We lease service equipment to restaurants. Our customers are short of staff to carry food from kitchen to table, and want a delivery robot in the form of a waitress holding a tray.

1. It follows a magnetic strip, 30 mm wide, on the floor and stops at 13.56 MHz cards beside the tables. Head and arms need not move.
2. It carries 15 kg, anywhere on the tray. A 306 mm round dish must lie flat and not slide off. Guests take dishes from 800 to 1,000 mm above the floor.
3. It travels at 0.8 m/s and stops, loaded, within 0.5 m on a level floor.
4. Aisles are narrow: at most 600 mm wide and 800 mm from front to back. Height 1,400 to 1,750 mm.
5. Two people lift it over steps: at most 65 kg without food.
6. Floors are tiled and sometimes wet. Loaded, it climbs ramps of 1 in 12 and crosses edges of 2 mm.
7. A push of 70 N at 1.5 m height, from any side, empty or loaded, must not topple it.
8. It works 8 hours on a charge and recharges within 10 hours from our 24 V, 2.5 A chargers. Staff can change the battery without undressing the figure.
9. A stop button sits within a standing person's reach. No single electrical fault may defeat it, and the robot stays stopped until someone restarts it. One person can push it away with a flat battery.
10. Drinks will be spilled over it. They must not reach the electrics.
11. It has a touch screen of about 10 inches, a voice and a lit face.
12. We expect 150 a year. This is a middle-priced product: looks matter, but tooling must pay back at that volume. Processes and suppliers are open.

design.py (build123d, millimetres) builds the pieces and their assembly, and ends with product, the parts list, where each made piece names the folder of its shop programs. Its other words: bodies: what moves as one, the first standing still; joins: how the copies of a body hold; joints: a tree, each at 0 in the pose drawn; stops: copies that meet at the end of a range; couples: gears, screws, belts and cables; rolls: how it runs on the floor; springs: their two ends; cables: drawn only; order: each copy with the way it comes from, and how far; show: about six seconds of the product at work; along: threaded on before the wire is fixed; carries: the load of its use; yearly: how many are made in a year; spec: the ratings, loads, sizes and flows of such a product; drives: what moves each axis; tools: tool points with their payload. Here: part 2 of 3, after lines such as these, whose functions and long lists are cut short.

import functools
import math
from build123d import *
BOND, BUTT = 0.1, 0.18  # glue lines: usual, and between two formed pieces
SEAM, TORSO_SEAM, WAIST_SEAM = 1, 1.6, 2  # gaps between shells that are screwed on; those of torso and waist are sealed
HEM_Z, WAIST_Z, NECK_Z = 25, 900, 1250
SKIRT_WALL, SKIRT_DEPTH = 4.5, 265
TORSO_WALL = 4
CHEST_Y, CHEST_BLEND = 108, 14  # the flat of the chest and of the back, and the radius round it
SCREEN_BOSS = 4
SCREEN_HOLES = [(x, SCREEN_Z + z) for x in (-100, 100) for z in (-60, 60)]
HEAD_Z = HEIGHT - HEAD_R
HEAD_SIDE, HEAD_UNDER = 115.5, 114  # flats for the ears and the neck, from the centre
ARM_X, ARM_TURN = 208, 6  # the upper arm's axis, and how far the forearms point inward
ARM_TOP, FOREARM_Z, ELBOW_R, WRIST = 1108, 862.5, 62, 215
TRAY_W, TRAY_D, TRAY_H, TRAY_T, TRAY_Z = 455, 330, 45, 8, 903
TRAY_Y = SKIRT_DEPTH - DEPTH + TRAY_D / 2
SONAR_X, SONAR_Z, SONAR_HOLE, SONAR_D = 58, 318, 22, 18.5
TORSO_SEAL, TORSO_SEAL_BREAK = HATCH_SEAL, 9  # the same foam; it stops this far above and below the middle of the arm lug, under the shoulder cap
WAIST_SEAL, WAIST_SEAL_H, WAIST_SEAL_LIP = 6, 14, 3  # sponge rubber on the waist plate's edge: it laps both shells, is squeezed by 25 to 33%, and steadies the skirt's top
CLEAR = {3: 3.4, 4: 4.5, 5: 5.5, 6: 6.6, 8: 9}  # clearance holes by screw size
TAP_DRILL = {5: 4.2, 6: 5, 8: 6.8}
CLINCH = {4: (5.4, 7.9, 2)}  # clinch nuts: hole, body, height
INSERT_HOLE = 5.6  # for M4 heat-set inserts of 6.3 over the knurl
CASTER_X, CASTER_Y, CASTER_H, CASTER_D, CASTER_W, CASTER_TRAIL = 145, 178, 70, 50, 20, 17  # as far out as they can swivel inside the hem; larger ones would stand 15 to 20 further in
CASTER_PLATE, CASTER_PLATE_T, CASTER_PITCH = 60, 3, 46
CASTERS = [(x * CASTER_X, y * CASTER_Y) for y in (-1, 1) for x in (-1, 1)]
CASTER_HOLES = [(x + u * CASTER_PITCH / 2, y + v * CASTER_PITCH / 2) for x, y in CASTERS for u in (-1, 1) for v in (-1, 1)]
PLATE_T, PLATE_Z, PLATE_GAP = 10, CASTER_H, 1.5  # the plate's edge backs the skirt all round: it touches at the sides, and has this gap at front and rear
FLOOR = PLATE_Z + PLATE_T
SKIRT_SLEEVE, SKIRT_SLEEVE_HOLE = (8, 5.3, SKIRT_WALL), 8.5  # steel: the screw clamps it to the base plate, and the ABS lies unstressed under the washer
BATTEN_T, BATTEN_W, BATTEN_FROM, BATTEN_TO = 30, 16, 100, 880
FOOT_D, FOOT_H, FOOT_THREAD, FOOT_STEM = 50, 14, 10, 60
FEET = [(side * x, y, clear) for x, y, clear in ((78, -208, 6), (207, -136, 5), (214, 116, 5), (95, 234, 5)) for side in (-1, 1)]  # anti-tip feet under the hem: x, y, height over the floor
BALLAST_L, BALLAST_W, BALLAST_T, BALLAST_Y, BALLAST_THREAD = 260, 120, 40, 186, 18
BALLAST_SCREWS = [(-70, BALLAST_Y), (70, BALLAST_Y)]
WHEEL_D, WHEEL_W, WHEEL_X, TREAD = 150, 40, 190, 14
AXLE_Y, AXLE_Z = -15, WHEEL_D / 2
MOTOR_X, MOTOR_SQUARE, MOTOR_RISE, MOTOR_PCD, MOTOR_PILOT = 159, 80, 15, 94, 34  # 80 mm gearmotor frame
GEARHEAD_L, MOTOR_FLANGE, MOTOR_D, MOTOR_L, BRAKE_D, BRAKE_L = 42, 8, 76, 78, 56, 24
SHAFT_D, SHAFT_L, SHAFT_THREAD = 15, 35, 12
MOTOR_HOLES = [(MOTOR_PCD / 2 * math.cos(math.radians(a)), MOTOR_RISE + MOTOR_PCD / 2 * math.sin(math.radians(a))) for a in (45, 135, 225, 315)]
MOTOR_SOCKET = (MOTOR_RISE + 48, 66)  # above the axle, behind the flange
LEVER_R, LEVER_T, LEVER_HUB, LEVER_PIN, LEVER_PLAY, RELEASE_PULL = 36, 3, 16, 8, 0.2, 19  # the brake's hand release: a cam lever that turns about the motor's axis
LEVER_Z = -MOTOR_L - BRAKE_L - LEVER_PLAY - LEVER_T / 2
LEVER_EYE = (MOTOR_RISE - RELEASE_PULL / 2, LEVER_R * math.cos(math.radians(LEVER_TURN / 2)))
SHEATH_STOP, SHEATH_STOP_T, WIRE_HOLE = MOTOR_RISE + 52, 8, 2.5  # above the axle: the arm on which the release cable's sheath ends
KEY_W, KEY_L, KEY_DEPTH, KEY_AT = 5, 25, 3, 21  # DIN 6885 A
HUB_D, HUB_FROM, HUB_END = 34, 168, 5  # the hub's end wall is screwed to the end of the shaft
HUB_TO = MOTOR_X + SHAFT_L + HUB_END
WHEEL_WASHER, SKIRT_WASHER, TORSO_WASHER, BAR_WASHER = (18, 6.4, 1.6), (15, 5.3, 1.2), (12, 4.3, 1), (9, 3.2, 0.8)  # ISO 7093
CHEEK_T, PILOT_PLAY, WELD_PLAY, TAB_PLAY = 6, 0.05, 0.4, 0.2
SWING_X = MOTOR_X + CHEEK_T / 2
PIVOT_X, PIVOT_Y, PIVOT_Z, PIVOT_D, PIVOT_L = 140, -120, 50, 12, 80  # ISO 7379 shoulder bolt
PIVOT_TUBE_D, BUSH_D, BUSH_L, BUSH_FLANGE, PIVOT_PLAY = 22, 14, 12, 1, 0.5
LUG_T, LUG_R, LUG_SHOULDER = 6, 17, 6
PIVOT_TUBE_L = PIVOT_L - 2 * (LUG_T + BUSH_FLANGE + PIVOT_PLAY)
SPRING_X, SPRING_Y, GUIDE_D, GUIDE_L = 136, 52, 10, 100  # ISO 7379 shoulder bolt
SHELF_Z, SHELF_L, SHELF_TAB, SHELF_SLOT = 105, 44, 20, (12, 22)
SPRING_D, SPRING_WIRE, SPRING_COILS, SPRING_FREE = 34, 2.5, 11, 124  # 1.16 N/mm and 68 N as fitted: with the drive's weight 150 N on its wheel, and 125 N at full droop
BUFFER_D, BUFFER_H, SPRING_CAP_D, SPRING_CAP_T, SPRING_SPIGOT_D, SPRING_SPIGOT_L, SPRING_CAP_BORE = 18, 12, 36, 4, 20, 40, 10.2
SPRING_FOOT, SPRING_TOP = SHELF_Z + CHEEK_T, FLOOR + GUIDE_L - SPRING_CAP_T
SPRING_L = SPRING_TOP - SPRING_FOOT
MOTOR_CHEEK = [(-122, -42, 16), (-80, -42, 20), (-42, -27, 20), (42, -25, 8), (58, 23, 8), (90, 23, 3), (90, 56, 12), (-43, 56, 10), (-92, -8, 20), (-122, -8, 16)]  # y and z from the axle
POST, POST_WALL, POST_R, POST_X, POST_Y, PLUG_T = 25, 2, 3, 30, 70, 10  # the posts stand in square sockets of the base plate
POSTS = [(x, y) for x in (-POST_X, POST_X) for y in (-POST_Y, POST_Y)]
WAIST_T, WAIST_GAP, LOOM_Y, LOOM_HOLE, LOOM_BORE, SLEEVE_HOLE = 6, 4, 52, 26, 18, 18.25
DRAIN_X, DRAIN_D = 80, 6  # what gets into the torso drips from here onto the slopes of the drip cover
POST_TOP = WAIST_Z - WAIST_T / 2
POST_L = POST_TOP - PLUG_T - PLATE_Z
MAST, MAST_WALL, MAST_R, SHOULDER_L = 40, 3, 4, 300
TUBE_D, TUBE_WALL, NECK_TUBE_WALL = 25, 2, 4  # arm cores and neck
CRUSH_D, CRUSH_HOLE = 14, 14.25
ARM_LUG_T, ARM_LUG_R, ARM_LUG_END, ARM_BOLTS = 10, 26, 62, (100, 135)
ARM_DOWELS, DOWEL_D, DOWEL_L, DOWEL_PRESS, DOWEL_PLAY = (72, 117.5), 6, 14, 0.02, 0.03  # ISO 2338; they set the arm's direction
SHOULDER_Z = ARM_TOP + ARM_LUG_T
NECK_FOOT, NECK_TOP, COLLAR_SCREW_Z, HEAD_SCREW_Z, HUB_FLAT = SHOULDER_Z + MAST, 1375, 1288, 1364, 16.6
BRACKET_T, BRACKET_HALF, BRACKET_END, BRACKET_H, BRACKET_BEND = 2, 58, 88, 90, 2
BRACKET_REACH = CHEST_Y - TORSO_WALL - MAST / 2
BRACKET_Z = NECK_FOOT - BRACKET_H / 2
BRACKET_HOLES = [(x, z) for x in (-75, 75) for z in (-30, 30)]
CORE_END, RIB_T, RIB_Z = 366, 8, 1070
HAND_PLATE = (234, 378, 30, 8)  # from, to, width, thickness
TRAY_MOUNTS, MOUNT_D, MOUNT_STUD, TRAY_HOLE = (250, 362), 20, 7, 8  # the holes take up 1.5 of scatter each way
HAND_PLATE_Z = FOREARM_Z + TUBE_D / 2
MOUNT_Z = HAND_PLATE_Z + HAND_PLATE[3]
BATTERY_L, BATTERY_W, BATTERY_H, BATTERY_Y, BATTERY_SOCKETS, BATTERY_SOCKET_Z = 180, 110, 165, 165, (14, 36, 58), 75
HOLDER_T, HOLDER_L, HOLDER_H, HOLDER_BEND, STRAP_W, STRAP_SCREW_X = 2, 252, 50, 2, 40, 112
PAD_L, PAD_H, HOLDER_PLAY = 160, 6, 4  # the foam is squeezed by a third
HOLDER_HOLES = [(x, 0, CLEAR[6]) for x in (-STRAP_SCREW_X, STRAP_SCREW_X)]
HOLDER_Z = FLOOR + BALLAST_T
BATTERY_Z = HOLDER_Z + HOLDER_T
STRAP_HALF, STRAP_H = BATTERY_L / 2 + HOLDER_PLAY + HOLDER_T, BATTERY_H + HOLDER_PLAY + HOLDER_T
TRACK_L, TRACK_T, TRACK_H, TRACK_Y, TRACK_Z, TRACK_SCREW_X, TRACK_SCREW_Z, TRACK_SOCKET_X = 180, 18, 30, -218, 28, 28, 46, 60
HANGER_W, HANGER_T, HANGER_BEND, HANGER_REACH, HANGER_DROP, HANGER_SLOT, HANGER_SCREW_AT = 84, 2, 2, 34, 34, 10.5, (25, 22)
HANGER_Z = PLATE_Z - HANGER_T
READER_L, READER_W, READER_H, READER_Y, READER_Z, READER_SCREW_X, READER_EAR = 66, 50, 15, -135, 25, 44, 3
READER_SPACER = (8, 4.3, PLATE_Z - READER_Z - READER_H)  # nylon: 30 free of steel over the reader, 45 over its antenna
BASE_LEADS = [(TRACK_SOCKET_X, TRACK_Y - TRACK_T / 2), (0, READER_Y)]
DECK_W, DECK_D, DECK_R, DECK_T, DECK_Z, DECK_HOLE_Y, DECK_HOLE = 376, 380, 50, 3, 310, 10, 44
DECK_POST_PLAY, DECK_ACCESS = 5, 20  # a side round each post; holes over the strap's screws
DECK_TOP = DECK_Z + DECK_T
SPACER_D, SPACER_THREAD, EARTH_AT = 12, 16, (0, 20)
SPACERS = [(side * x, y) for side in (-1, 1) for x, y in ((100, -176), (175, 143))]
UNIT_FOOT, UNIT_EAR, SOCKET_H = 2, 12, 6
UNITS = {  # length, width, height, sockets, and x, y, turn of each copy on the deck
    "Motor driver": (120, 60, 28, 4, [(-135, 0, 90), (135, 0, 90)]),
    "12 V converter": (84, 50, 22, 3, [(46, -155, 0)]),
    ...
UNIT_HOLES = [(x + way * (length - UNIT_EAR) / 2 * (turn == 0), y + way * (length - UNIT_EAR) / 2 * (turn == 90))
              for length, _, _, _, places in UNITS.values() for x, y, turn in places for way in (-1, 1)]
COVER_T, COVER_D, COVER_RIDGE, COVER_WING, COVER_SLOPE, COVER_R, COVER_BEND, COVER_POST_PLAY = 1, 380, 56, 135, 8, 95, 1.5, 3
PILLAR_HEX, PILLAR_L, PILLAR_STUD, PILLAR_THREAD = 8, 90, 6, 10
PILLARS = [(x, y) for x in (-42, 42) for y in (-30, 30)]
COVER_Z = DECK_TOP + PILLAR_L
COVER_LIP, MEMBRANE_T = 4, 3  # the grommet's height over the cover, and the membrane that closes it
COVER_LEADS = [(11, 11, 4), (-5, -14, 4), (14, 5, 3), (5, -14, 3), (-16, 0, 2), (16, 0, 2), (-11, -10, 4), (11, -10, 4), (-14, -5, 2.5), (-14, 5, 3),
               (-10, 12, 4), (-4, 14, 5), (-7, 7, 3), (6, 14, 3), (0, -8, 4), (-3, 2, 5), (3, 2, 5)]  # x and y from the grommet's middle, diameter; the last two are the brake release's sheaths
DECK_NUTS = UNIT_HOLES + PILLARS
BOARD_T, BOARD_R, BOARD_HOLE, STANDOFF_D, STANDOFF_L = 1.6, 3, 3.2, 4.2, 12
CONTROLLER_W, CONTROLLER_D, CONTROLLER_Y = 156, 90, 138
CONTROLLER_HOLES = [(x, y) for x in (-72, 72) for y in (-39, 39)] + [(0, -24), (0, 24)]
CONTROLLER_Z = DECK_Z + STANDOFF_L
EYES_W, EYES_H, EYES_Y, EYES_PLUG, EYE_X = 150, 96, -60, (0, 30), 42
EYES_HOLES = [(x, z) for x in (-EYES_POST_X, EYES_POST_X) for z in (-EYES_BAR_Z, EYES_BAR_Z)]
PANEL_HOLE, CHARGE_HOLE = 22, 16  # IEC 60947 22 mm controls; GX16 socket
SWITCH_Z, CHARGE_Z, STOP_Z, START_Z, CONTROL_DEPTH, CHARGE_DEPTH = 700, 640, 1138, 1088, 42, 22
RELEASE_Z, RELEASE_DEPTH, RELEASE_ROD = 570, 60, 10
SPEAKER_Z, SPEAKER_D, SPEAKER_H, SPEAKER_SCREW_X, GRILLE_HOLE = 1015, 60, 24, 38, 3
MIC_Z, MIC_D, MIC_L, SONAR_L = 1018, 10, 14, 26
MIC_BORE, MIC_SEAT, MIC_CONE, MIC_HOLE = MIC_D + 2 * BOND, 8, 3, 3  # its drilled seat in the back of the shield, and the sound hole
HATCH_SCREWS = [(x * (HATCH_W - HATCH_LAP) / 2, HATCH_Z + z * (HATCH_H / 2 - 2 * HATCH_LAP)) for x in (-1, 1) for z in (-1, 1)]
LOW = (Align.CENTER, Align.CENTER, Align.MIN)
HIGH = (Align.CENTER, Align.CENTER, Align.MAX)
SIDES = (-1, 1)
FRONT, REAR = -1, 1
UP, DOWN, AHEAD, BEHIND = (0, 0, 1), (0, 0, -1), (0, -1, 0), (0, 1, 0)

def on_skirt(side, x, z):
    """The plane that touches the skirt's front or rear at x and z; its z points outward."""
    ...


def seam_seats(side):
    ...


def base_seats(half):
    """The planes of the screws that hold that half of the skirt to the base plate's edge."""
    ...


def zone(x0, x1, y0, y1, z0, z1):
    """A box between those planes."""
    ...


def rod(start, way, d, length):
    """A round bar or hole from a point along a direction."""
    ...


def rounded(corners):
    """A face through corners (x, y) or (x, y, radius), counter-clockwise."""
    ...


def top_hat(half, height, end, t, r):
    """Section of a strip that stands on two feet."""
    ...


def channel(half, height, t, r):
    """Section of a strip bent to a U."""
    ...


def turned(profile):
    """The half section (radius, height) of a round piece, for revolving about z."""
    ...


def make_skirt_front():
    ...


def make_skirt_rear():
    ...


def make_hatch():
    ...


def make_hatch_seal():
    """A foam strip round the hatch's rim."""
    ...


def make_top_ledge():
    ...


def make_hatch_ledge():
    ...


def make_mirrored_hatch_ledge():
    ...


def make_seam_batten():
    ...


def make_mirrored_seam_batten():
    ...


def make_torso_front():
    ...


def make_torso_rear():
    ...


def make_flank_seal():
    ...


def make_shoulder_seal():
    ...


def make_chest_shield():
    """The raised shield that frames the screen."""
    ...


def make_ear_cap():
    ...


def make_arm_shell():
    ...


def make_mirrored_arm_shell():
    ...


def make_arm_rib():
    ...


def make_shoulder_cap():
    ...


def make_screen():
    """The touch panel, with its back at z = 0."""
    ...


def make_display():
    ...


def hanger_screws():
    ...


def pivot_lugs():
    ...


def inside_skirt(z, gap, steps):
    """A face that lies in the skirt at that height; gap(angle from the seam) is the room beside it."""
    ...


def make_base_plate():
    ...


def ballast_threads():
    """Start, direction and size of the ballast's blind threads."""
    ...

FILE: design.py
def make_ballast():
    with BuildPart() as ballast:
        with Locations((0, BALLAST_Y)):
            Box(BALLAST_L, BALLAST_W, BALLAST_T, align=LOW)
        for at, way, size in ballast_threads():
            add([rod(at, way, size, BALLAST_THREAD), rod(at, way, TAP_DRILL[size], BALLAST_THREAD + 4)], mode=Mode.SUBTRACT)
    return ballast.part


def make_pivot_lug():
    """Drawn about the pivot; its tenon stands in a notch of the base plate."""
    shoulder, top, wide = PLATE_Z - PIVOT_Z, FLOOR - PIVOT_Z, LUG_R + LUG_SHOULDER
    half = [(LUG_R, -LUG_R, LUG_R - 2), (wide, shoulder), (LUG_R, shoulder), (LUG_R, top)]
    with BuildPart() as lug:
        with BuildSketch():
            add(rounded([*half, *((-x, *rest) for x, *rest in half[::-1])]))
        extrude(amount=LUG_T)
        Hole(PIVOT_D / 2)
    return lug.part


def cheek(bore):
    """The side of a swing arm, drawn about the axle."""
    with BuildPart() as plate:
        with BuildSketch():
            add(rounded(MOTOR_CHEEK))
            Circle(bore / 2, mode=Mode.SUBTRACT)
            with Locations((PIVOT_Y - AXLE_Y, PIVOT_Z - AXLE_Z)):
                Circle((PIVOT_TUBE_D + WELD_PLAY) / 2, mode=Mode.SUBTRACT)
            with Locations((SPRING_Y - AXLE_Y, SHELF_Z + CHEEK_T / 2 - AXLE_Z)):
                Rectangle(SHELF_TAB + TAB_PLAY, CHEEK_T + TAB_PLAY, mode=Mode.SUBTRACT)
            with Locations(MOTOR_HOLES):
                Circle(2.5, mode=Mode.SUBTRACT)
        extrude(amount=CHEEK_T)
    return plate.part


def make_motor_cheek():
    return cheek(MOTOR_PILOT + PILOT_PLAY)


def make_spring_shelf():
    """Drawn about the spring; its tab stands in the cheek."""
    half = MOTOR_X - SPRING_X
    with BuildPart() as shelf:
        with BuildSketch():
            add(rounded([(-half, -SHELF_L / 2, 8), (half, -SHELF_L / 2), (half, SHELF_L / 2), (-half, SHELF_L / 2, 8)]))
            with Locations((half, 0)):
                Rectangle(2 * CHEEK_T, SHELF_TAB)
            SlotOverall(SHELF_SLOT[1], SHELF_SLOT[0], rotation=90, mode=Mode.SUBTRACT)
        extrude(amount=CHEEK_T)
    return shelf.part


def make_pivot_tube():
    with BuildPart() as tube:
        Cylinder(PIVOT_TUBE_D / 2, PIVOT_TUBE_L, align=LOW)
        Hole(BUSH_D / 2)
        chamfer(tube.edges().filter_by(GeomType.CIRCLE), 0.5)
    return tube.part


def spring_cap_profile():
    spigot, seat, flange = SPRING_SPIGOT_D / 2, SPRING_D / 2 - SPRING_WIRE - 0.5, SPRING_CAP_D / 2
    return [(spigot - 1, -SPRING_SPIGOT_L), (spigot, 1 - SPRING_SPIGOT_L), (spigot, -7), (seat, -4), (seat, 0), (flange, 0), (flange, SPRING_CAP_T)]


def make_spring_cap():
    with BuildPart() as cap:
        revolve(turned([(0, -SPRING_SPIGOT_L), *spring_cap_profile(), (0, SPRING_CAP_T)]), Axis.Z)
        Hole(SPRING_CAP_BORE / 2)
    return cap.part


def sleeve(outside, inside, length):
    with BuildPart() as part:
        Cylinder(outside / 2, length, align=LOW)
        Hole(inside / 2)
    return part.part


def make_spring():
    return sleeve(SPRING_D, SPRING_D - 2 * SPRING_WIRE, SPRING_L)


def square_tube(size, wall, radius, length):
    with BuildPart() as tube:
        with BuildSketch():
            RectangleRounded(size, size, radius)
            RectangleRounded(size - 2 * wall, size - 2 * wall, radius - wall, mode=Mode.SUBTRACT)
        extrude(amount=length)
    return tube.part


def make_post():
    return square_tube(POST, POST_WALL, POST_R, POST_L)


def make_post_plug():
    with BuildPart() as plug:
        with BuildSketch():
            RectangleRounded(POST, POST, POST_R)
        extrude(amount=PLUG_T)
        Hole(4)
    return plug.part


def make_deck_spacer():
    length = DECK_Z - FLOOR
    with BuildPart() as spacer:
        Cylinder(SPACER_D / 2, length, align=LOW)
        add([rod((0, 0, 0), (0, 0, 1), 6, SPACER_THREAD), rod((0, 0, length), (0, 0, -1), 6, SPACER_THREAD)], mode=Mode.SUBTRACT)
        add([rod((0, 0, 0), (0, 0, 1), 5, SPACER_THREAD + 4), rod((0, 0, length), (0, 0, -1), 5, SPACER_THREAD + 4)], mode=Mode.SUBTRACT)
    return spacer.part


def make_deck():
    with BuildPart() as deck:
        with BuildSketch():
            RectangleRounded(DECK_W, DECK_D, DECK_R)
            with Locations(POSTS):
                RectangleRounded(POST + 2 * DECK_POST_PLAY, POST + 2 * DECK_POST_PLAY, POST_R + DECK_POST_PLAY, mode=Mode.SUBTRACT)
            with Locations([(x, BATTERY_Y + y) for x, y, _ in HOLDER_HOLES]):
                Circle(DECK_ACCESS / 2, mode=Mode.SUBTRACT)
            for places, d in (([(0, DECK_HOLE_Y)], DECK_HOLE), (SPACERS, CLEAR[6]), (DECK_NUTS, CLINCH[4][0]), ([(x, CONTROLLER_Y + y) for x, y in CONTROLLER_HOLES], STANDOFF_D)):
                with Locations(places):
                    Circle(d / 2, mode=Mode.SUBTRACT)
        extrude(amount=DECK_T)
    return deck.part


def cover_openings():
    with BuildSketch() as openings:
        with Locations(POSTS):
            RectangleRounded(POST + 2 * COVER_POST_PLAY, POST + 2 * COVER_POST_PLAY, POST_R + COVER_POST_PLAY)
        for places, d in (([(0, DECK_HOLE_Y)], DECK_HOLE), (PILLARS, CLEAR[4])):
            with Locations(places):
                Circle(d / 2)
    return openings.sketch


def make_drip_cover():
    """A flat ridge, its underside at z = 0, between two sloping wings."""
    slope = math.radians(COVER_SLOPE)
    down, out = Vector(math.cos(slope), -math.sin(slope)), Vector(math.sin(slope), math.cos(slope))
    eave = lambda r: tuple(Vector(COVER_RIDGE, -COVER_BEND) + out * r + down * COVER_WING)[:2]
    knee = lambda r: (COVER_RIDGE + r * math.tan(slope / 2), r - COVER_BEND, r)
    right = [knee(COVER_BEND), eave(COVER_BEND), eave(COVER_BEND + COVER_T), knee(COVER_BEND + COVER_T)]
    with BuildPart() as cover:
        extrude(Plane.XZ * rounded([*right, *((-x, *rest) for x, *rest in right[::-1])]), amount=COVER_D / 2, both=True)
        fillet([edge for edge in cover.edges() if math.isclose(edge.length, COVER_T)], COVER_R)
        extrude(cover_openings(), amount=COVER_T, mode=Mode.SUBTRACT)
    return cover.part


def make_battery_tray():
    with BuildPart() as tray:
        extrude(Plane.YZ * channel(BATTERY_W / 2 + HOLDER_PLAY + HOLDER_T, HOLDER_H, HOLDER_T, HOLDER_BEND), amount=HOLDER_L / 2, both=True)
        for x, y, d in HOLDER_HOLES:
            with Locations((x, y)):
                Hole(d / 2)
    return tray.part


def make_battery_strap():
    with BuildPart() as strap:
        extrude(Plane.XZ * top_hat(STRAP_HALF, STRAP_H, HOLDER_L / 2, HOLDER_T, HOLDER_BEND), amount=STRAP_W / 2, both=True)
        with GridLocations(2 * STRAP_SCREW_X, 0, 2, 1):
            Hole(CLEAR[6] / 2)
    return strap.part


def make_battery_pad():
    with BuildPart() as pad:
        Box(PAD_L, STRAP_W, PAD_H, align=LOW)
    return pad.part


def make_sensor_hanger():
    t, r = HANGER_T, HANGER_BEND
    with BuildPart() as hanger:
        extrude(Plane.YZ * rounded([(0, -HANGER_DROP), (t, -HANGER_DROP), (t, 0, r), (HANGER_REACH, 0), (HANGER_REACH, t), (0, t, r + t)]), amount=HANGER_W / 2, both=True)
        with Locations([(x, y - TRACK_Y) for x, y in hanger_screws()]):
            Hole(CLEAR[5] / 2)
        with BuildSketch(Plane.XZ):
            with Locations([(side * TRACK_SCREW_X, TRACK_SCREW_Z - HANGER_Z) for side in SIDES]):
                SlotOverall(HANGER_SLOT, CLEAR[4], rotation=90)
        extrude(amount=-t, mode=Mode.SUBTRACT)
    return hanger.part


# ---------------------------------------------------------------- mast and arm cores
def waist_outline(grow=0):
    return inside_skirt(WAIST_Z, lambda angle: WAIST_GAP - grow, 8)


def make_waist_seal():
    """An edge trim that grips the waist plate, whose underside is at z = 0."""
    with BuildPart() as seal:
        for grow, height, mode in ((WAIST_SEAL, WAIST_SEAL_H, Mode.ADD), (-WAIST_SEAL_LIP, WAIST_SEAL_H, Mode.SUBTRACT), (0, WAIST_T, Mode.SUBTRACT)):
            extrude(Pos(0, 0, WAIST_T / 2) * waist_outline(grow), amount=height / 2, both=True, mode=mode)
    return seal.part


def make_waist_plate():
    with BuildPart() as plate:
        with BuildSketch():
            add(waist_outline())
            for places, d in ((POSTS, CLEAR[8]), ([(0, 0)], LOOM_BORE + 1), ([(0, way * LOOM_Y) for way in SIDES], LOOM_HOLE), ([(side * DRAIN_X, 0) for side in SIDES], DRAIN_D)):
                with Locations(places):
                    Circle(d / 2, mode=Mode.SUBTRACT)
        extrude(amount=WAIST_T, dir=(0, 0, 1))
    return plate.part


def make_column():
    return square_tube(MAST, MAST_WALL, MAST_R, SHOULDER_Z - POST_TOP - WAIST_T)


def make_shoulder_bar():
    """Drawn along z; its holes run along x."""
    with BuildPart() as bar:
        add(square_tube(MAST, MAST_WALL, MAST_R, SHOULDER_L))
        add([rod((-MAST, 0, SHOULDER_L / 2 + side * x), (1, 0, 0), CRUSH_HOLE, 2 * MAST) for side in SIDES for x in ARM_BOLTS], mode=Mode.SUBTRACT)
        add(rod((-MAST, 0, SHOULDER_L / 2), (1, 0, 0), SLEEVE_HOLE, 2 * MAST), mode=Mode.SUBTRACT)
        add([rod((0, 0, SHOULDER_L / 2 + side * x), (-1, 0, 0), DOWEL_D + DOWEL_PLAY, MAST) for side in SIDES for x in ARM_DOWELS], mode=Mode.SUBTRACT)
    return bar.part


def make_crush_sleeve():
    return sleeve(CRUSH_D, CLEAR[8], MAST)


def make_neck_tube():
    with BuildPart() as tube:
        add(sleeve(TUBE_D, TUBE_D - 2 * NECK_TUBE_WALL, NECK_TOP - NECK_FOOT))
        add([rod((0, 0, z - NECK_FOOT), (0, way, 0), 4, TUBE_D) for z, way in ((COLLAR_SCREW_Z, FRONT), (HEAD_SCREW_Z, REAR))], mode=Mode.SUBTRACT)
    return tube.part


def make_torso_bracket():
    with BuildPart() as bracket:
        extrude(Plane.XZ * top_hat(BRACKET_HALF, BRACKET_REACH, BRACKET_END, BRACKET_T, BRACKET_BEND), amount=BRACKET_H / 2, both=True)
        with Locations(BRACKET_HOLES):
            Hole(CLINCH[4][0] / 2)
    return bracket.part


def make_arm_core():
    with BuildPart() as core:
        with BuildLine(Plane.XZ):
            FilletPolyline((0, SHOULDER_Z), (0, FOREARM_Z), (CORE_END, FOREARM_Z), radius=ELBOW_R)
        with BuildSketch(Plane.XY.offset(SHOULDER_Z)):
            Circle(TUBE_D / 2)
            Circle(TUBE_D / 2 - TUBE_WALL, mode=Mode.SUBTRACT)
        sweep()
    return core.part


def make_arm_lug():
    with BuildPart() as lug:
        with BuildSketch():
            Circle(ARM_LUG_R)
            add(rounded([(ARM_LUG_END - ARM_X, -MAST / 2, 4), (0, -MAST / 2), (0, MAST / 2), (ARM_LUG_END - ARM_X, MAST / 2, 4)]))
            Circle((TUBE_D + WELD_PLAY) / 2, mode=Mode.SUBTRACT)
        extrude(amount=ARM_LUG_T)
        with Locations([(x - ARM_X, 0) for x in ARM_BOLTS]):
            Hole(4)
        with Locations([(x - ARM_X, 0) for x in ARM_DOWELS]):
            Hole((DOWEL_D - DOWEL_PRESS) / 2)
    return lug.part


def make_hand_plate():
    start, end, width, thickness = HAND_PLATE
    with BuildPart() as plate:
        with BuildSketch():
            with Locations(((start + end) / 2, 0)):
                RectangleRounded(end - start, width, 5)
        extrude(amount=thickness)
        with Locations([(s, 0) for s in TRAY_MOUNTS]):
            Hole(2.5)
    return plate.part


# ---------------------------------------------------------------- circuit boards
def bare_board(width, height, holes):
    with BuildPart() as board:
        with BuildSketch():
            RectangleRounded(width, height, BOARD_R)
            with Locations(holes):
                Circle(BOARD_HOLE / 2, mode=Mode.SUBTRACT)
        extrude(amount=BOARD_T)
    return board.part


def make_controller_board():
    return bare_board(CONTROLLER_W, CONTROLLER_D, CONTROLLER_HOLES)


def make_eye_board():
    return bare_board(EYES_W, EYES_H, EYES_HOLES)


# ---------------------------------------------------------------- bought units
def socket(at, way, across=(1, 0, 0)):
    """A keyed socket that stands on a unit's face."""
    with BuildPart() as shroud:
        Box(10, 8, SOCKET_H, align=LOW)
        with Locations((0, 0, SOCKET_H)):
            Box(8, 5, 1, align=HIGH, mode=Mode.SUBTRACT)
            with Locations((0, 3)):
                Box(2, 2, 1, align=HIGH, mode=Mode.SUBTRACT)
    return Plane(at, x_dir=across, z_dir=way) * shroud.part


def make_gearmotor():
    """Mounting face at z = 0, shaft along +z, up is +x."""
    flange = -GEARHEAD_L - MOTOR_FLANGE
    with BuildPart() as motor:
        with BuildSketch():
            with Locations((MOTOR_RISE, 0)):
                RectangleRounded(MOTOR_SQUARE, MOTOR_SQUARE, 6)
        extrude(amount=flange)
        with Locations((MOTOR_RISE, 0, flange)):
            Cylinder(MOTOR_D / 2, MOTOR_L + flange, align=HIGH)
            Cylinder(BRAKE_D / 2, MOTOR_L + BRAKE_L + flange, align=HIGH)  # cover of the brake and the Hall sensors
        with BuildSketch(Plane.XY.offset(-GEARHEAD_L)):  # joint between gearhead and motor
            with Locations((MOTOR_RISE, 0)):
                Rectangle(MOTOR_SQUARE + 2, MOTOR_SQUARE + 2)
                RectangleRounded(MOTOR_SQUARE - 2, MOTOR_SQUARE - 2, 5, mode=Mode.SUBTRACT)
        extrude(amount=1, mode=Mode.SUBTRACT)
        Cylinder(MOTOR_PILOT / 2, 3, align=LOW)
        rise, back = MOTOR_SOCKET
        add([zone(MOTOR_RISE, rise - SOCKET_H, -10, 10, -back - 9, -back + 9), socket((rise - SOCKET_H, 0, -back), (1, 0, 0), (0, 1, 0))])
        with Locations([(v, u) for u, v in MOTOR_HOLES]):
            Hole(CLEAR[5] / 2)
        end, arm = -MOTOR_L - BRAKE_L, SHEATH_STOP - SHEATH_STOP_T
        add([zone(MOTOR_RISE, SHEATH_STOP, -6, 6, end, end + 4), zone(arm, SHEATH_STOP, -6, LEVER_EYE[1] + 5, LEVER_Z - 4, end + 4)])
        add([rod((0, 0, 3), DOWN, SHAFT_D + 0.05, 23), rod((MOTOR_RISE, 0, end), UP, LEVER_PIN + 0.05, 10), rod((arm, LEVER_EYE[1], LEVER_Z), (1, 0, 0), WIRE_HOLE, SHEATH_STOP_T)], mode=Mode.SUBTRACT)
    return motor.part


def make_brake_lever():
    """Drawn on its gearmotor, with the brake free to act."""
    with BuildPart() as lever:
        with BuildSketch(Plane.XY.offset(LEVER_Z)):
            with Locations((MOTOR_RISE, 0)):
                Circle(LEVER_HUB / 2)
            SlotCenterPoint(((MOTOR_RISE + LEVER_EYE[0]) / 2, LEVER_EYE[1] / 2), LEVER_EYE, LEVER_HUB / 2)
            with Locations(LEVER_EYE):
                Circle(WIRE_HOLE / 2, mode=Mode.SUBTRACT)
        extrude(amount=LEVER_T / 2, both=True)
        add(rod((MOTOR_RISE, 0, LEVER_Z), UP, LEVER_PIN, 11))
    return lever.part


def key_outline(length):
    with BuildSketch(Plane.YZ.offset(SHAFT_D / 2 - KEY_DEPTH)) as outline:
        with Locations((0, KEY_AT)):
            SlotOverall(length, KEY_W, rotation=90)
    return outline.sketch


def make_gearmotor_shaft():
    with BuildPart() as shaft:
        add(rod((0, 0, -19.9), UP, SHAFT_D - 0.02, SHAFT_L + 19.9))
        chamfer(shaft.edges().sort_by(Axis.Z)[-1], 0.5)
        extrude(key_outline(KEY_L), amount=KEY_W, mode=Mode.SUBTRACT)
        add(rod((0, 0, SHAFT_L), DOWN, 6, SHAFT_THREAD), mode=Mode.SUBTRACT)
    return shaft.part


def make_wheel():
    """The core; z = 0 is the middle of the tread."""
    rim, w, hub, bore = WHEEL_D / 2 - TREAD, WHEEL_W / 2, HUB_D / 2, SHAFT_D / 2
    mouth, end = HUB_FROM - WHEEL_X, HUB_TO - WHEEL_X
    with BuildPart() as wheel:
        revolve(turned([(bore + 0.5, mouth), (hub, mouth), (hub, -4), (rim - 5, -4, 3), (rim - 5, -w), (rim, -w), (rim, w), (rim - 5, w), (rim - 5, 3, 3), (hub, 3), (hub, end),
                        (CLEAR[6] / 2, end), (CLEAR[6] / 2, end - HUB_END), (bore, end - HUB_END), (bore, mouth + 0.5)]), Axis.Z)
        add(zone(0, bore + 2.3, -KEY_W / 2 - 0.01, KEY_W / 2 + 0.01, mouth, end - HUB_END), mode=Mode.SUBTRACT)
        with PolarLocations(36, 6):
            Hole(10)
    return wheel.part


def make_tyre():
    r, w = WHEEL_D / 2, WHEEL_W / 2
    with BuildPart() as tyre:
        revolve(turned([(r - TREAD, -w), (r, -w, 6), (r, w, 6), (r - TREAD, w)]), Axis.Z)
    return tyre.part


def make_caster_plate():
    with BuildPart() as plate:
        with BuildSketch(Plane.XY.offset(CASTER_H)):
            RectangleRounded(CASTER_PLATE, CASTER_PLATE, 6)
            with GridLocations(CASTER_PITCH, CASTER_PITCH, 2, 2):
                Circle(CLEAR[6] / 2, mode=Mode.SUBTRACT)
        extrude(amount=-CASTER_PLATE_T)
        with Locations((0, 0, CASTER_H)):
            Cylinder(19, 7, align=HIGH)  # ball race
            Cylinder(5, 14, align=HIGH)  # king pin
        add(rod((0, 0, CASTER_H - 14), (0, 0, 1), 18, 2.9))
    return plate.part


def make_caster_fork():
    top, axle, inside = CASTER_H - 7.05, CASTER_D / 2, CASTER_W / 2 + 0.5
    with BuildPart() as fork:
        with BuildSketch(Plane.YZ):
            add(rounded([(-16, top), (-16, top - 8), (CASTER_TRAIL - 7, axle - 8, 6), (CASTER_TRAIL + 9, axle - 8, 6), (18, top)]))
        extrude(amount=inside + 2.5, both=True)
        add(zone(-inside, inside, -50, 50, 0, top - 4), mode=Mode.SUBTRACT)
        add([rod((0, 0, top), (0, 0, -1), 40, 4), rod((-inside - 4, CASTER_TRAIL, axle), (1, 0, 0), 6, 2 * inside + 8)])
        add(rod((0, 0, top), (0, 0, -1), 10.1, 4), mode=Mode.SUBTRACT)
    return fork.part


def make_caster_wheel():
    r, w = CASTER_D / 2, CASTER_W / 2
    with BuildPart() as wheel:
        revolve(turned([(3.05, -w - 0.3), (8, -w - 0.3), (8, 3 - w), (r - 7, 3 - w), (r - 7, -w), (r, -w, 4), (r, w, 4), (r - 7, w), (r - 7, w - 3), (8, w - 3), (8, w + 0.3), (3.05, w + 0.3)]), Axis.Z)
    return wheel.part


def make_foot():
    r, stem = FOOT_D / 2, FOOT_THREAD / 2
    with BuildPart() as foot:
        revolve(turned([(0, 0), (r, 0, 1), (r, FOOT_H / 2, 1), (2 * stem, FOOT_H), (stem, FOOT_H), (stem, FOOT_H + FOOT_STEM), (0, FOOT_H + FOOT_STEM)]), Axis.Z)
    return foot.part


def make_cover_pillar():
    with BuildPart() as pillar:
        extrude(hexagon(PILLAR_HEX, 0), amount=PILLAR_L)
        Cylinder(2, PILLAR_STUD, align=HIGH)
        add(rod((0, 0, PILLAR_L), DOWN, 4, PILLAR_THREAD), mode=Mode.SUBTRACT)
    return pillar.part


def make_battery():
    with BuildPart() as battery:
        Box(BATTERY_L, BATTERY_W, BATTERY_H, align=LOW)
        fillet(battery.edges(), 4)
        add([socket((x, BATTERY_W / 2, BATTERY_SOCKET_Z), BEHIND) for x in BATTERY_SOCKETS])
    return battery.part


def make_track_sensor():
    with BuildPart() as bar:
        add(zone(-TRACK_L / 2, TRACK_L / 2, -TRACK_T, 0, 0, TRACK_H))
        fillet(bar.edges().filter_by(Axis.Z), 3)
        add(socket((TRACK_SOCKET_X, -TRACK_T / 2, TRACK_H), (0, 0, 1)))
        add([rod((side * TRACK_SCREW_X, 0, TRACK_SCREW_Z - TRACK_Z), (0, -1, 0), 4, 9) for side in SIDES], mode=Mode.SUBTRACT)
    return bar.part


def make_card_reader():
    with BuildPart() as reader:
        with BuildSketch():
            RectangleRounded(READER_L, READER_W, 5)
        extrude(amount=READER_H)
        with BuildSketch(Plane.XY.offset(READER_H)):
            SlotCenterToCenter(2 * READER_SCREW_X, 16)
        extrude(amount=-READER_EAR)
        with GridLocations(2 * READER_SCREW_X, 0, 2, 1):
            Hole(CLEAR[4] / 2)
        add(socket((0, 0, READER_H), (0, 0, 1)))
    return reader.part


def unit_sockets(name):
    length, _, height, count, _ = UNITS[name]
    return [((k + 0.5 - count / 2) * (length - 2 * UNIT_EAR) / count, 0, height) for k in range(count)]


def deck_unit(name):
    """A cased unit with two ears and a row of sockets."""
    length, width, height, _, _ = UNITS[name]
    with BuildPart() as unit:
        with BuildSketch():
            RectangleRounded(length, width, 3)
        extrude(amount=UNIT_FOOT)
        Box(length - 2 * UNIT_EAR, width, height, align=LOW)
        if width >= 50:  # cooling fins
            with Locations([(0, way * y, height) for way in SIDES for y in range(9, width // 2 - 2, 5)]):
                Box(length, 2.5, 8, align=HIGH, mode=Mode.SUBTRACT)
        with GridLocations(length - UNIT_EAR, 0, 2, 1):
            Hole(CLEAR[4] / 2)
        add([socket(at, (0, 0, 1)) for at in unit_sockets(name)])
    return unit.part


def control(head, d=PANEL_HOLE, depth=CONTROL_DEPTH):
    """A panel part with that head (radius, z); the panel's face is z = 0."""
    with BuildPart() as part:
        revolve(turned([(0, -depth), (d / 2 - 1, -depth), (d / 2 - 1, -14), (d / 2, -14), (d / 2, 0), *head]), Axis.Z)
    return part.part


def make_stop_button():
    return control([(15, 0), (15, 8), (10, 8), (10, 15), (20, 15), (20, 24, 6), (0, 26)])


def make_start_button():
    return control([(13, 0), (13, 1), (11, 3), (9, 3), (9, 2), (0, 2)])


def make_main_switch():
    with BuildPart() as switch:
        add(control([(15, 0), (15, 6, 1), (11, 6), (11, 9), (0, 9)]))
        with Locations((0, 0, 9)):
            Box(7, 20, 10, align=LOW)
    return switch.part


def make_release_control():
    with BuildPart() as guide:
        add(control([(15, 0), (15, 4, 1), (0, 4)], depth=RELEASE_DEPTH))
        Hole(RELEASE_ROD / 2 + 0.025)
    return guide.part


def make_release_knob():
    r = RELEASE_ROD / 2
    with BuildPart() as knob:
        revolve(turned([(0, 2 - RELEASE_DEPTH), (r, 2 - RELEASE_DEPTH), (r, 4), (8, 4), (8, 18, 3), (17, 20, 2), (17, 28, 3), (0, 28)]), Axis.Z)
    return knob.part


def make_charge_socket():
    return control([(10, 0), (10, 2), (7.5, 2), (7.5, 6), (6.5, 6), (6.5, -4), (0, -4)], CHARGE_HOLE, CHARGE_DEPTH)


def make_sonar():
    with BuildPart() as sonar:
        revolve(turned([(0, -SONAR_L), (5, -SONAR_L), (5, -18), (SONAR_D / 2 - 1, -18), (SONAR_D / 2, -16), (SONAR_D / 2, 1.5), (10.5, 1.5), (10.5, 2.5, 0.6), (0, 2.5)]), Axis.Z)
    return sonar.part


def grommet(hole, bore, wall, lip=3, height=2):
    """A rubber ring whose groove takes a wall that lies below z = 0."""
    r = hole / 2
    with BuildPart() as ring_:
        revolve(turned([(bore / 2, -wall - height), (r + lip / 2, -wall - height), (r + lip, -wall), (r, -wall), (r, 0), (r + lip, 0), (r + lip / 2, height), (bore / 2, height)]), Axis.Z)
    return ring_.part


def make_cover_grommet():
    """Its membrane grips each lead; the holes are drawn with 0.05 of air all round."""
    with BuildPart() as closed:
        add(grommet(DECK_HOLE, DECK_HOLE - 6, COVER_T, height=COVER_LIP))
        add(rod((0, 0, COVER_LIP - MEMBRANE_T), UP, DECK_HOLE - 4, MEMBRANE_T))
        add([rod((x, y, 0), UP, d + 0.1, 2 * COVER_LIP) for x, y, d in COVER_LEADS], mode=Mode.SUBTRACT)
    return closed.part


def make_speaker():
    r = SPEAKER_D / 2
    with BuildPart() as speaker:
        revolve(turned([(0, -SPEAKER_H), (15, -SPEAKER_H), (15, -14), (r, -4), (r, 0), (r - 3, 0), (8, -8), (0, -6)]), Axis.Z)
        with Locations([(side * (SPEAKER_SCREW_X - 2), 0) for side in SIDES]):
            Box(16, 12, 4, align=HIGH)
        with GridLocations(2 * SPEAKER_SCREW_X, 0, 2, 1):
            Hole(1.5)
    return speaker.part


def make_microphone():
    with BuildPart() as microphone:
        Cylinder(MIC_D / 2, MIC_L, align=HIGH)
    return microphone.part

def make_tray_mount():
    with BuildPart() as mount:
        Cylinder(MOUNT_D / 2, TRAY_Z - MOUNT_Z, align=LOW)
        Cylinder(2.5, MOUNT_STUD, align=HIGH)
        add(rod((0, 0, TRAY_Z - MOUNT_Z), (0, 0, -1), 5, 10), mode=Mode.SUBTRACT)
    return mount.part


def make_pivot_bush():
    with BuildPart() as bush:
        Cylinder(BUSH_D / 2 + 0.015, BUSH_L - BUSH_FLANGE, align=HIGH)
        Cylinder(10, BUSH_FLANGE, align=LOW)
        Hole(PIVOT_D / 2 + 0.02)
    return bush.part


def shoulder_bolt(d, length, thread_length):
    """ISO 7379."""
    head = (d + 6) / 2
    with BuildPart() as bolt:
        Cylinder(head, d - 3, align=LOW)
        Cylinder(d / 2 - 0.015, length, align=HIGH)
        Cylinder(d / 2 - 1, length + thread_length, align=HIGH)
        extrude(hexagon(d / 2, d - 3), amount=-4, mode=Mode.SUBTRACT)
    return bolt.part


def make_key():
    with BuildPart() as key:
        extrude(key_outline(KEY_L - 0.1), amount=KEY_W)
    return key.part


def insert(length):
    """An M4 heat-set insert as it sits in its hole."""
    with BuildPart() as part:
        Cylinder(INSERT_HOLE / 2, length, align=HIGH)
        Hole(2)
    return part.part


# ---------------------------------------------------------------- standard parts
HEADS = {"ISO4762": {3: (5.5, 3, 2.5), 4: (7, 4, 3), 5: (8.5, 5, 4), 6: (10, 6, 5), 8: (13, 8, 6)},  # diameter, height, key
         "ISO7380": {3: (5.7, 1.65, 2), 4: (7.6, 2.2, 2.5), 5: (9.5, 2.75, 3), 6: (10.5, 3.3, 4), 8: (14, 4.4, 5)}}
HEXAGONS = {10: (16, 8.4)}  # nuts: across flats, height
# Screws into metal are bought with a dry polyamide locking patch (DIN 267-28). No liquid thread locker is used anywhere: it crazes ABS, PETG and acrylic.
# The skirt screws take 3 N m on their sleeves; the torso screws take 0.8 N m, which puts 11 MPa on the ABS under their washers.
STANDARD = {
    "Reader screw": "ISO7380 M4x40", "Earth screw": "ISO4762 M4x8", "Caster screw": "ISO7380 M6x12", "Motor screw": "ISO4762 M5x55", "Wheel screw": "ISO4762 M6x16",
    "Pivot nut": "ISO7040 M10", "Ballast screw": "ISO4762 M8x25", "Seam screw": "ISO7380 M4x12", "Skirt screw": "ISO7380 M5x16",
    "Hanger screw": "ISO7380 M5x10", "Track sensor screw": "ISO7380 M4x8", "Strap screw": "ISO4762 M6x16",
    "Spacer screw": "ISO7380 M6x20", "Deck screw": "ISO7380 M6x16", "Deck nut": "CLINCH M4", "Unit screw": "ISO7380 M4x8",
    "Standoff": "STANDOFF M3x12", "Controller screw": "ISO7380 M3x8", "Bar insert": "INSERT M3x5", "Bar screw": "ISO7380 M3x12",
    "Hatch screw": "ISO7380 M4x10", "Mast bolt": "ISO4762 M8x20", "Arm bolt": "ISO4762 M8x50", "Arm dowel": f"ISO2338 {DOWEL_D}x{DOWEL_L}",
    "Bracket nut": "CLINCH M4", "Torso screw": "ISO7380 M4x10", "Screen screw": "ISO7380 M4x12", "Speaker screw": "ISO7380 M3x8",
    "Neck screw": "ISO4762 M4x8", "Head insert": "INSERT M3x5", "Head screw": "ISO7380 M3x8", "Eye board insert": "INSERT M3x5",
    "Eye board screw": "ISO7380 M3x6", "Ear screw": "TAPPING 2.9x13", "Tray screw": "ISO7380 M5x16", "Foot nut": f"ISO4032 M{FOOT_THREAD}", "Cover screw": "ISO7380 M4x8",
}


def hexagon(across, z):
    with BuildSketch(Plane.XY.offset(z)) as flats:
        RegularPolygon(across / 2, 6, major_radius=False)
    return flats.sketch


def nut(d, across, height):
    with BuildPart() as part:
        extrude(hexagon(across, 0), amount=height)
        Hole(d / 2)
    return part.part


@functools.cache
def standard(name):
    """A screw, nut, pin or insert, to the sizes of its standard."""
    kind, size = STANDARD[name].split()
    d, length = ([float(n) for n in size.lstrip("M").split("x")] + [0])[:2]
    with BuildPart() as part:
        if kind in HEADS:
            head, height, key = HEADS[kind][d]
            top = [(head / 2, height, 0.1 * d), (0, height)] if kind == "ISO4762" else [(head / 2, 0.15 * height), (0.42 * head, 0.58 * height), (0.25 * head, height), (0, height)]
            revolve(turned([(0, -length), (d / 2, -length), (d / 2, 0), (head / 2, 0), *top]), Axis.Z)
            extrude(hexagon(key, height), amount=-0.55 * height, mode=Mode.SUBTRACT)
        elif kind == "TAPPING":
            revolve(turned([(0, -length), (0.3, -length), (d / 2, 0.8 * d - length), (d / 2, 0), (2.75, 0), (2.75, 1.4), (1.8, 2.4), (0, 2.4)]), Axis.Z)
        elif kind == "ISO2338":
            Cylinder(d / 2, length, align=LOW)
        elif kind == "ISO4032":
            add(nut(d, *HEXAGONS[d]))
        elif kind == "ISO7040":
            add(nut(d, *HEXAGONS[d]))
            Cylinder(7.5, 11.4, align=LOW)
            Hole(d / 2)
        else:
            if kind == "CLINCH":
                Cylinder(CLINCH[d][0] / 2, 0.9, align=HIGH)
                Cylinder(CLINCH[d][1] / 2, CLINCH[d][2], align=LOW)
            elif kind == "INSERT":
                Cylinder((d + 1) / 2, length, align=HIGH)
            else:
                Cylinder(STANDOFF_D / 2, length, align=LOW)
            Hole(d / 2)
    return part.part


# ---------------------------------------------------------------- places; of a pair, copy 1 is the robot's right (-x) and copy 2 its left
PADS = [((0, 0, BATTERY_H + HOLDER_PLAY), DOWN, (1, 0, 0)), *(((side * (BATTERY_L / 2 + HOLDER_PLAY), 0, BATTERY_H / 2), (-side, 0, 0), UP) for side in SIDES),
        *(((0, way * (BATTERY_W / 2 + HOLDER_PLAY), HOLDER_H / 2), (0, -way, 0), (1, 0, 0)) for way in SIDES)]  # three in the strap, two in the tray
HEAD = Pos(0, 0, HEAD_Z)
TRAY = Pos(0, TRAY_Y, TRAY_Z)
CHEST = Plane.XZ.offset(CHEST_Y).location
PACK = Pos(0, BATTERY_Y, BATTERY_Z)


def seat(at, way, across=None):
    """At a point, with the piece's z along a direction."""
    return Plane(at, x_dir=across, z_dir=way).location


def on_axle(side, x):
    """Along the axle, z outward and x up."""
    return seat((side * x, AXLE_Y, AXLE_Z), (side, 0, 0), UP)


def on_pivot(side, x):
    """Along the pivot, z outward; x counts from the middle of its tube."""
    return seat((side * (PIVOT_X + x), PIVOT_Y, PIVOT_Z), (side, 0, 0), UP)


def upright(x, y, z):
    """For a plate that stands fore and aft with one face at x."""
    return seat((x, y, z), (1, 0, 0), BEHIND)


def on_guide(side, z):
    return Pos(side * SPRING_X, SPRING_Y, z)


def on_arm(side):
    return Pos(side * ARM_X, 0, 0) * Rot(0, 0, -90 - side * ARM_TURN)


def on_shoulder(side):
    return Pos(side * ARM_X, 0, 0) * Rot(0, 0, 90 - side * 90)


def on_bracket(side):
    return seat((0, side * (CHEST_Y - TORSO_WALL), BRACKET_Z), (0, -side, 0), (1, 0, 0))


def on_back(z, depth=0):
    return seat((0, CHEST_Y - depth, z), BEHIND, (1, 0, 0))


def in_torso_seam(side):
    """For a seal that sticks on the edge of the torso's front."""
    return Pos(0, (TORSO_SEAL - TORSO_SEAM) / 2) * Rot(0, 0, 90 - side * 90)


def on_ear(side):
    return seat((side * HEAD_SIDE, 0, HEAD_Z), (side, 0, 0), UP)


def in_skirt(side, x, z, depth=0):
    return on_skirt(side, x, z).location * Pos(0, 0, -depth)


def on_release():
    return in_skirt(REAR, 0, RELEASE_Z)


def on_deck(name):
    return [Pos(x, y, DECK_TOP) * Rot(0, 0, turn) for x, y, turn in UNITS[name][4]]


if __name__ == "__main__":
    pivot_lug, post, plug, spacer, bracket, ear = make_pivot_lug(), make_post(), make_post_plug(), make_deck_spacer(), make_torso_bracket(), make_ear_cap()
    caster_plate, caster_fork, caster_wheel = make_caster_plate(), make_caster_fork(), make_caster_wheel()
    motor_cheek, shelf, pivot_tube, bush = make_motor_cheek(), make_spring_shelf(), make_pivot_tube(), make_pivot_bush()
    gearmotor, shaft = make_gearmotor(), make_gearmotor_shaft()
    core, shell, mirrored_shell, rib, cap = make_arm_core(), make_arm_shell(), make_mirrored_arm_shell(), make_arm_rib(), make_shoulder_cap()
    assembly = Compound(children=[
        Pos(0, 0, PLATE_Z) * make_base_plate(),  # Base plate-1
        *[upright(x - LUG_T / 2, PIVOT_Y, PIVOT_Z) * pivot_lug for x in pivot_lugs()],  # Pivot lug
        *[Pos(x, y, FLOOR) * grommet(LOOM_HOLE, LOOM_BORE, PLATE_T, 2) for x, y in BASE_LEADS],  # Base grommet
        *[Pos(x, y) * caster_plate for x, y in CASTERS],  # Caster plate
        *[Pos(x, y) * caster_fork for x, y in CASTERS],  # Caster fork
        *[seat((x, y + CASTER_TRAIL, CASTER_D / 2), (1, 0, 0)) * caster_wheel for x, y in CASTERS],  # Caster wheel
        *[seat((x, y, CASTER_H - CASTER_PLATE_T), DOWN) * standard("Caster screw") for x, y in CASTER_HOLES],  # Caster screw
        *[Pos(at) * make_foot() for at in FEET],  # Anti-tip foot
        *[seat((x, y, PLATE_Z), DOWN) * standard("Foot nut") for x, y, _ in FEET],  # Foot nut
        *[on_pivot(side, PIVOT_L / 2) * shoulder_bolt(PIVOT_D, PIVOT_L, 16) for side in SIDES],  # Pivot bolt
        *[on_pivot(side, -PIVOT_L / 2) * Rot(180, 0, 0) * standard("Pivot nut") for side in SIDES],  # Pivot nut
        *[upright(side * SWING_X - CHEEK_T / 2, AXLE_Y, AXLE_Z) * motor_cheek for side in SIDES],  # Motor cheek
        *[on_guide(side, SHELF_Z) * Rot(0, 0, 90 - side * 90) * shelf for side in SIDES],  # Spring shelf
        *[on_pivot(side, -PIVOT_TUBE_L / 2) * pivot_tube for side in SIDES],  # Pivot tube
        *[on_pivot(side, way * PIVOT_TUBE_L / 2) * Rot(90 - way * 90, 0, 0) * bush for side in SIDES for way in SIDES],  # Pivot bush
        *[on_axle(side, MOTOR_X) * gearmotor for side in SIDES],  # Gearmotor
        *[on_axle(side, MOTOR_X) * shaft for side in SIDES],  # Gearmotor shaft
        *[on_axle(side, MOTOR_X) * make_brake_lever() for side in SIDES],  # Brake lever
        *[on_axle(side, MOTOR_X - GEARHEAD_L - MOTOR_FLANGE) * seat((v, u, 0), DOWN) * standard("Motor screw") for side in SIDES for u, v in MOTOR_HOLES],  # Motor screw
        *[on_axle(side, MOTOR_X) * make_key() for side in SIDES],  # Key
        *[on_axle(side, WHEEL_X) * make_wheel() for side in SIDES],  # Wheel
        *[on_axle(side, WHEEL_X) * make_tyre() for side in SIDES],  # Tyre
        *[on_axle(side, HUB_TO) * sleeve(*WHEEL_WASHER) for side in SIDES],  # Wheel washer
        *[on_axle(side, HUB_TO + WHEEL_WASHER[2]) * standard("Wheel screw") for side in SIDES],  # Wheel screw
        *[on_guide(side, SPRING_FOOT) * make_spring() for side in SIDES],  # Spring
        *[on_guide(side, SPRING_TOP) * make_spring_cap() for side in SIDES],  # Spring cap
        *[on_guide(side, SPRING_TOP + SPRING_CAP_T) * shoulder_bolt(GUIDE_D, GUIDE_L, 13) for side in SIDES],  # Guide bolt
        *[on_guide(side, z) * sleeve(BUFFER_D, GUIDE_D - 0.2, BUFFER_H) for side in SIDES for z in (FLOOR, SPRING_TOP - SPRING_SPIGOT_L - BUFFER_H)],  # Buffer
        Pos(0, READER_Y, READER_Z) * make_card_reader(),  # Card reader-1
        *[Pos(side * READER_SCREW_X, READER_Y, READER_Z + READER_H) * sleeve(*READER_SPACER) for side in SIDES],  # Reader spacer
        *[seat((side * READER_SCREW_X, READER_Y, READER_Z + READER_H - READER_EAR), DOWN) * standard("Reader screw") for side in SIDES],  # Reader screw
        Pos(*EARTH_AT, FLOOR) * standard("Earth screw"),  # Earth screw-1
        Pos(0, TRACK_Y, HANGER_Z) * make_sensor_hanger(),  # Sensor hanger-1
        *[seat((x, y, HANGER_Z), DOWN) * standard("Hanger screw") for x, y in hanger_screws()],  # Hanger screw
        Pos(0, TRACK_Y, TRACK_Z) * make_track_sensor(),  # Track sensor-1
        *[seat((side * TRACK_SCREW_X, TRACK_Y + HANGER_T, TRACK_SCREW_Z), BEHIND) * standard("Track sensor screw") for side in SIDES],  # Track sensor screw
        Pos(0, 0, FLOOR) * make_ballast(),  # Ballast-1
        *[seat((x, y, PLATE_Z), DOWN) * standard("Ballast screw") for x, y in BALLAST_SCREWS],  # Ballast screw
        Pos(0, BATTERY_Y, HOLDER_Z) * make_battery_tray(),  # Battery tray-1
        PACK * make_battery(),  # Battery-1
        PACK * make_battery_strap(),  # Battery strap-1
        *[PACK * seat(*place) * make_battery_pad() for place in PADS],  # Battery pad
        *[PACK * Pos(x, y, HOLDER_T) * standard("Strap screw") for x, y, _ in HOLDER_HOLES],  # Strap screw
        *[Pos(x, y, PLATE_Z) * post for x, y in POSTS],  # Post
        *[Pos(x, y, POST_TOP - PLUG_T) * plug for x, y in POSTS],  # Post plug
        *[Pos(x, y, FLOOR) * spacer for x, y in SPACERS],  # Deck spacer
        *[seat((x, y, PLATE_Z), DOWN) * standard("Spacer screw") for x, y in SPACERS],  # Spacer screw
        Pos(0, 0, DECK_Z) * make_deck(),  # Deck-1
        *[Pos(x, y, DECK_TOP) * standard("Deck screw") for x, y in SPACERS],  # Deck screw
        Pos(0, DECK_HOLE_Y, DECK_TOP) * grommet(DECK_HOLE, DECK_HOLE - 6, DECK_T),  # Deck grommet-1
        *[seat((x, y, DECK_Z), DOWN) * standard("Deck nut") for x, y in DECK_NUTS],  # Deck nut
        *[Pos(x, y, DECK_TOP + UNIT_FOOT) * standard("Unit screw") for x, y in UNIT_HOLES],  # Unit screw
        *[place * deck_unit("Motor driver") for place in on_deck("Motor driver")],  # Motor driver
        on_deck("12 V converter")[0] * deck_unit("12 V converter"),  # 12 V converter-1
        on_deck("5 V converter")[0] * deck_unit("5 V converter"),  # 5 V converter-1
        on_deck("Terminal block")[0] * deck_unit("Terminal block"),  # Terminal block-1
        on_deck("Relay")[0] * deck_unit("Relay"),  # Relay-1
        on_deck("Precharge resistor")[0] * deck_unit("Precharge resistor"),  # Precharge resistor-1
        on_deck("Fuse box")[0] * deck_unit("Fuse box"),  # Fuse box-1
        on_deck("Voice module")[0] * deck_unit("Voice module"),  # Voice module-1
        on_deck("Radio")[0] * deck_unit("Radio"),  # Radio-1
        *[Pos(x, CONTROLLER_Y + y, DECK_Z) * standard("Standoff") for x, y in CONTROLLER_HOLES],  # Standoff
        Pos(0, CONTROLLER_Y, CONTROLLER_Z) * make_controller_board(),  # Controller board-1
        *[Pos(x, CONTROLLER_Y + y, CONTROLLER_Z + BOARD_T) * standard("Controller screw") for x, y in CONTROLLER_HOLES],  # Controller screw
        *[Pos(x, y, DECK_TOP) * make_cover_pillar() for x, y in PILLARS],  # Cover pillar
        Pos(0, 0, COVER_Z) * make_drip_cover(),  # Drip cover-1
        Pos(0, DECK_HOLE_Y, COVER_Z + COVER_T) * make_cover_grommet(),  # Cover grommet-1
        *[Pos(x, y, COVER_Z + COVER_T) * standard("Cover screw") for x, y in PILLARS],  # Cover screw
        Location() * make_skirt_front(),  # Skirt front-1
        Location() * make_skirt_rear(),  # Skirt rear-1
        Rot(0, 0, 180) * Plane.XZ.offset(-BATTEN_T / 2).location * make_seam_batten(),  # Seam batten-1
        Plane.XZ.offset(-BATTEN_T / 2).location * make_mirrored_seam_batten(),  # Mirrored seam batten-1
        *[face.offset(-SKIRT_WALL - 0.7).location * insert(8) for side in SIDES for face in seam_seats(side)],  # Seam insert
        *[face.location * standard("Seam screw") for side in SIDES for face in seam_seats(side)],  # Seam screw
        *[face.offset(-SKIRT_WALL).location * sleeve(*SKIRT_SLEEVE) for half in SIDES for face in base_seats(half)],  # Skirt sleeve
        *[face.location * sleeve(*SKIRT_WASHER) for half in SIDES for face in base_seats(half)],  # Skirt washer
        *[face.offset(SKIRT_WASHER[2]).location * standard("Skirt screw") for half in SIDES for face in base_seats(half)],  # Skirt screw
        *[in_skirt(FRONT, side * SONAR_X, SONAR_Z) * grommet(SONAR_HOLE, 18, SKIRT_WALL, 2, 1.5) for side in SIDES],  # Sonar sleeve
        *[in_skirt(FRONT, side * SONAR_X, SONAR_Z) * make_sonar() for side in SIDES],  # Sonar
        Location() * make_hatch_ledge(),  # Hatch ledge-1
        Location() * make_mirrored_hatch_ledge(),  # Mirrored hatch ledge-1
        Location() * make_top_ledge(),  # Top ledge-1
        Location() * make_hatch(),  # Hatch-1
        Location() * make_hatch_seal(),  # Hatch seal-1
        *[in_skirt(REAR, x, z, SKIRT_WALL + BOND) * insert(4) for x, z in HATCH_SCREWS],  # Hatch insert
        *[in_skirt(REAR, x, z) * standard("Hatch screw") for x, z in HATCH_SCREWS],  # Hatch screw
        in_skirt(REAR, 0, SWITCH_Z) * make_main_switch(),  # Main switch-1
        in_skirt(REAR, 0, CHARGE_Z) * make_charge_socket(),  # Charge socket-1
        in_skirt(REAR, 0, CHARGE_Z, SKIRT_WALL + 3.03) * nut(CHARGE_HOLE, 19, 3),  # Socket nut-1
        on_release() * make_release_control(),  # Release control-1
        on_release() * make_release_knob(),  # Release knob-1
        *[place * nut(PANEL_HOLE, 27, 4) for place in [*(in_skirt(REAR, 0, z, SKIRT_WALL + 4.06) for z in (SWITCH_Z, RELEASE_Z)), *(on_back(z, TORSO_WALL + 4) for z in (STOP_Z, START_Z))]],  # Panel nut
        Pos(0, 0, POST_TOP) * make_waist_plate(),  # Waist plate-1
        Pos(0, 0, POST_TOP) * make_waist_seal(),  # Waist seal-1
        *[Pos(0, way * LOOM_Y, POST_TOP + WAIST_T) * grommet(LOOM_HOLE, LOOM_BORE, WAIST_T, 2) for way in SIDES],  # Waist grommet
        *[Pos(x, y, POST_TOP + WAIST_T) * standard("Mast bolt") for x, y in POSTS],  # Mast bolt
        Pos(0, 0, POST_TOP + WAIST_T) * make_column(),  # Column-1
        seat((-SHOULDER_L / 2, 0, SHOULDER_Z + MAST / 2), (1, 0, 0), UP) * make_shoulder_bar(),  # Shoulder bar-1
        *[Pos(side * x, 0, SHOULDER_Z) * make_crush_sleeve() for side in SIDES for x in ARM_BOLTS],  # Crush sleeve
        Pos(0, 0, NECK_FOOT) * make_neck_tube(),  # Neck tube-1
        Pos(0, 0, POST_TOP - 5) * sleeve(LOOM_BORE, LOOM_BORE - 3, NECK_FOOT - POST_TOP + 4.5),  # Loom sleeve-1
        *[on_bracket(side) * bracket for side in SIDES],  # Torso bracket
        *[on_bracket(side) * Pos(x, y, BRACKET_T) * standard("Bracket nut") for side in SIDES for x, y in BRACKET_HOLES],  # Bracket nut
        *[on_bracket(side) * seat((x, y, -TORSO_WALL), DOWN) * sleeve(*TORSO_WASHER) for side in SIDES for x, y in BRACKET_HOLES],  # Torso washer
        *[on_bracket(side) * seat((x, y, -TORSO_WALL - TORSO_WASHER[2]), DOWN) * standard("Torso screw") for side in SIDES for x, y in BRACKET_HOLES],  # Torso screw
        Location() * make_torso_front(),  # Torso front-1
        Location() * make_torso_rear(),  # Torso rear-1
        *[in_torso_seam(side) * make_flank_seal() for side in SIDES],  # Flank seal
        *[in_torso_seam(side) * make_shoulder_seal() for side in SIDES],  # Shoulder seal
        CHEST * make_chest_shield(),  # Chest shield-1
        CHEST * Pos(0, 0, SCREEN_BOSS) * make_screen(),  # Screen-1
        CHEST * Pos(0, 0, SCREEN_BOSS) * make_display(),  # Display-1
        *[CHEST * seat((x, z, -TORSO_WALL), DOWN) * standard("Screen screw") for x, z in SCREEN_HOLES],  # Screen screw
        CHEST * Pos(0, MIC_Z, MIC_SEAT - BOND) * make_microphone(),  # Microphone-1
        on_back(STOP_Z) * make_stop_button(),  # Stop button-1
        on_back(START_Z) * make_start_button(),  # Start button-1
        on_back(SPEAKER_Z, TORSO_WALL) * make_speaker(),  # Speaker-1
        *[on_back(SPEAKER_Z) * Pos(side * SPEAKER_SCREW_X, 0) * standard("Speaker screw") for side in SIDES],  # Speaker screw
        *[on_arm(side) * core for side in SIDES],  # Arm core
        *[on_shoulder(side) * Pos(0, 0, ARM_TOP) * make_arm_lug() for side in SIDES],  # Arm lug
        *[on_arm(side) * Pos(0, 0, HAND_PLATE_Z) * make_hand_plate() for side in SIDES],  # Hand plate
        *[Pos(side * x, 0, NECK_FOOT) * standard("Arm bolt") for side in SIDES for x in ARM_BOLTS],  # Arm bolt
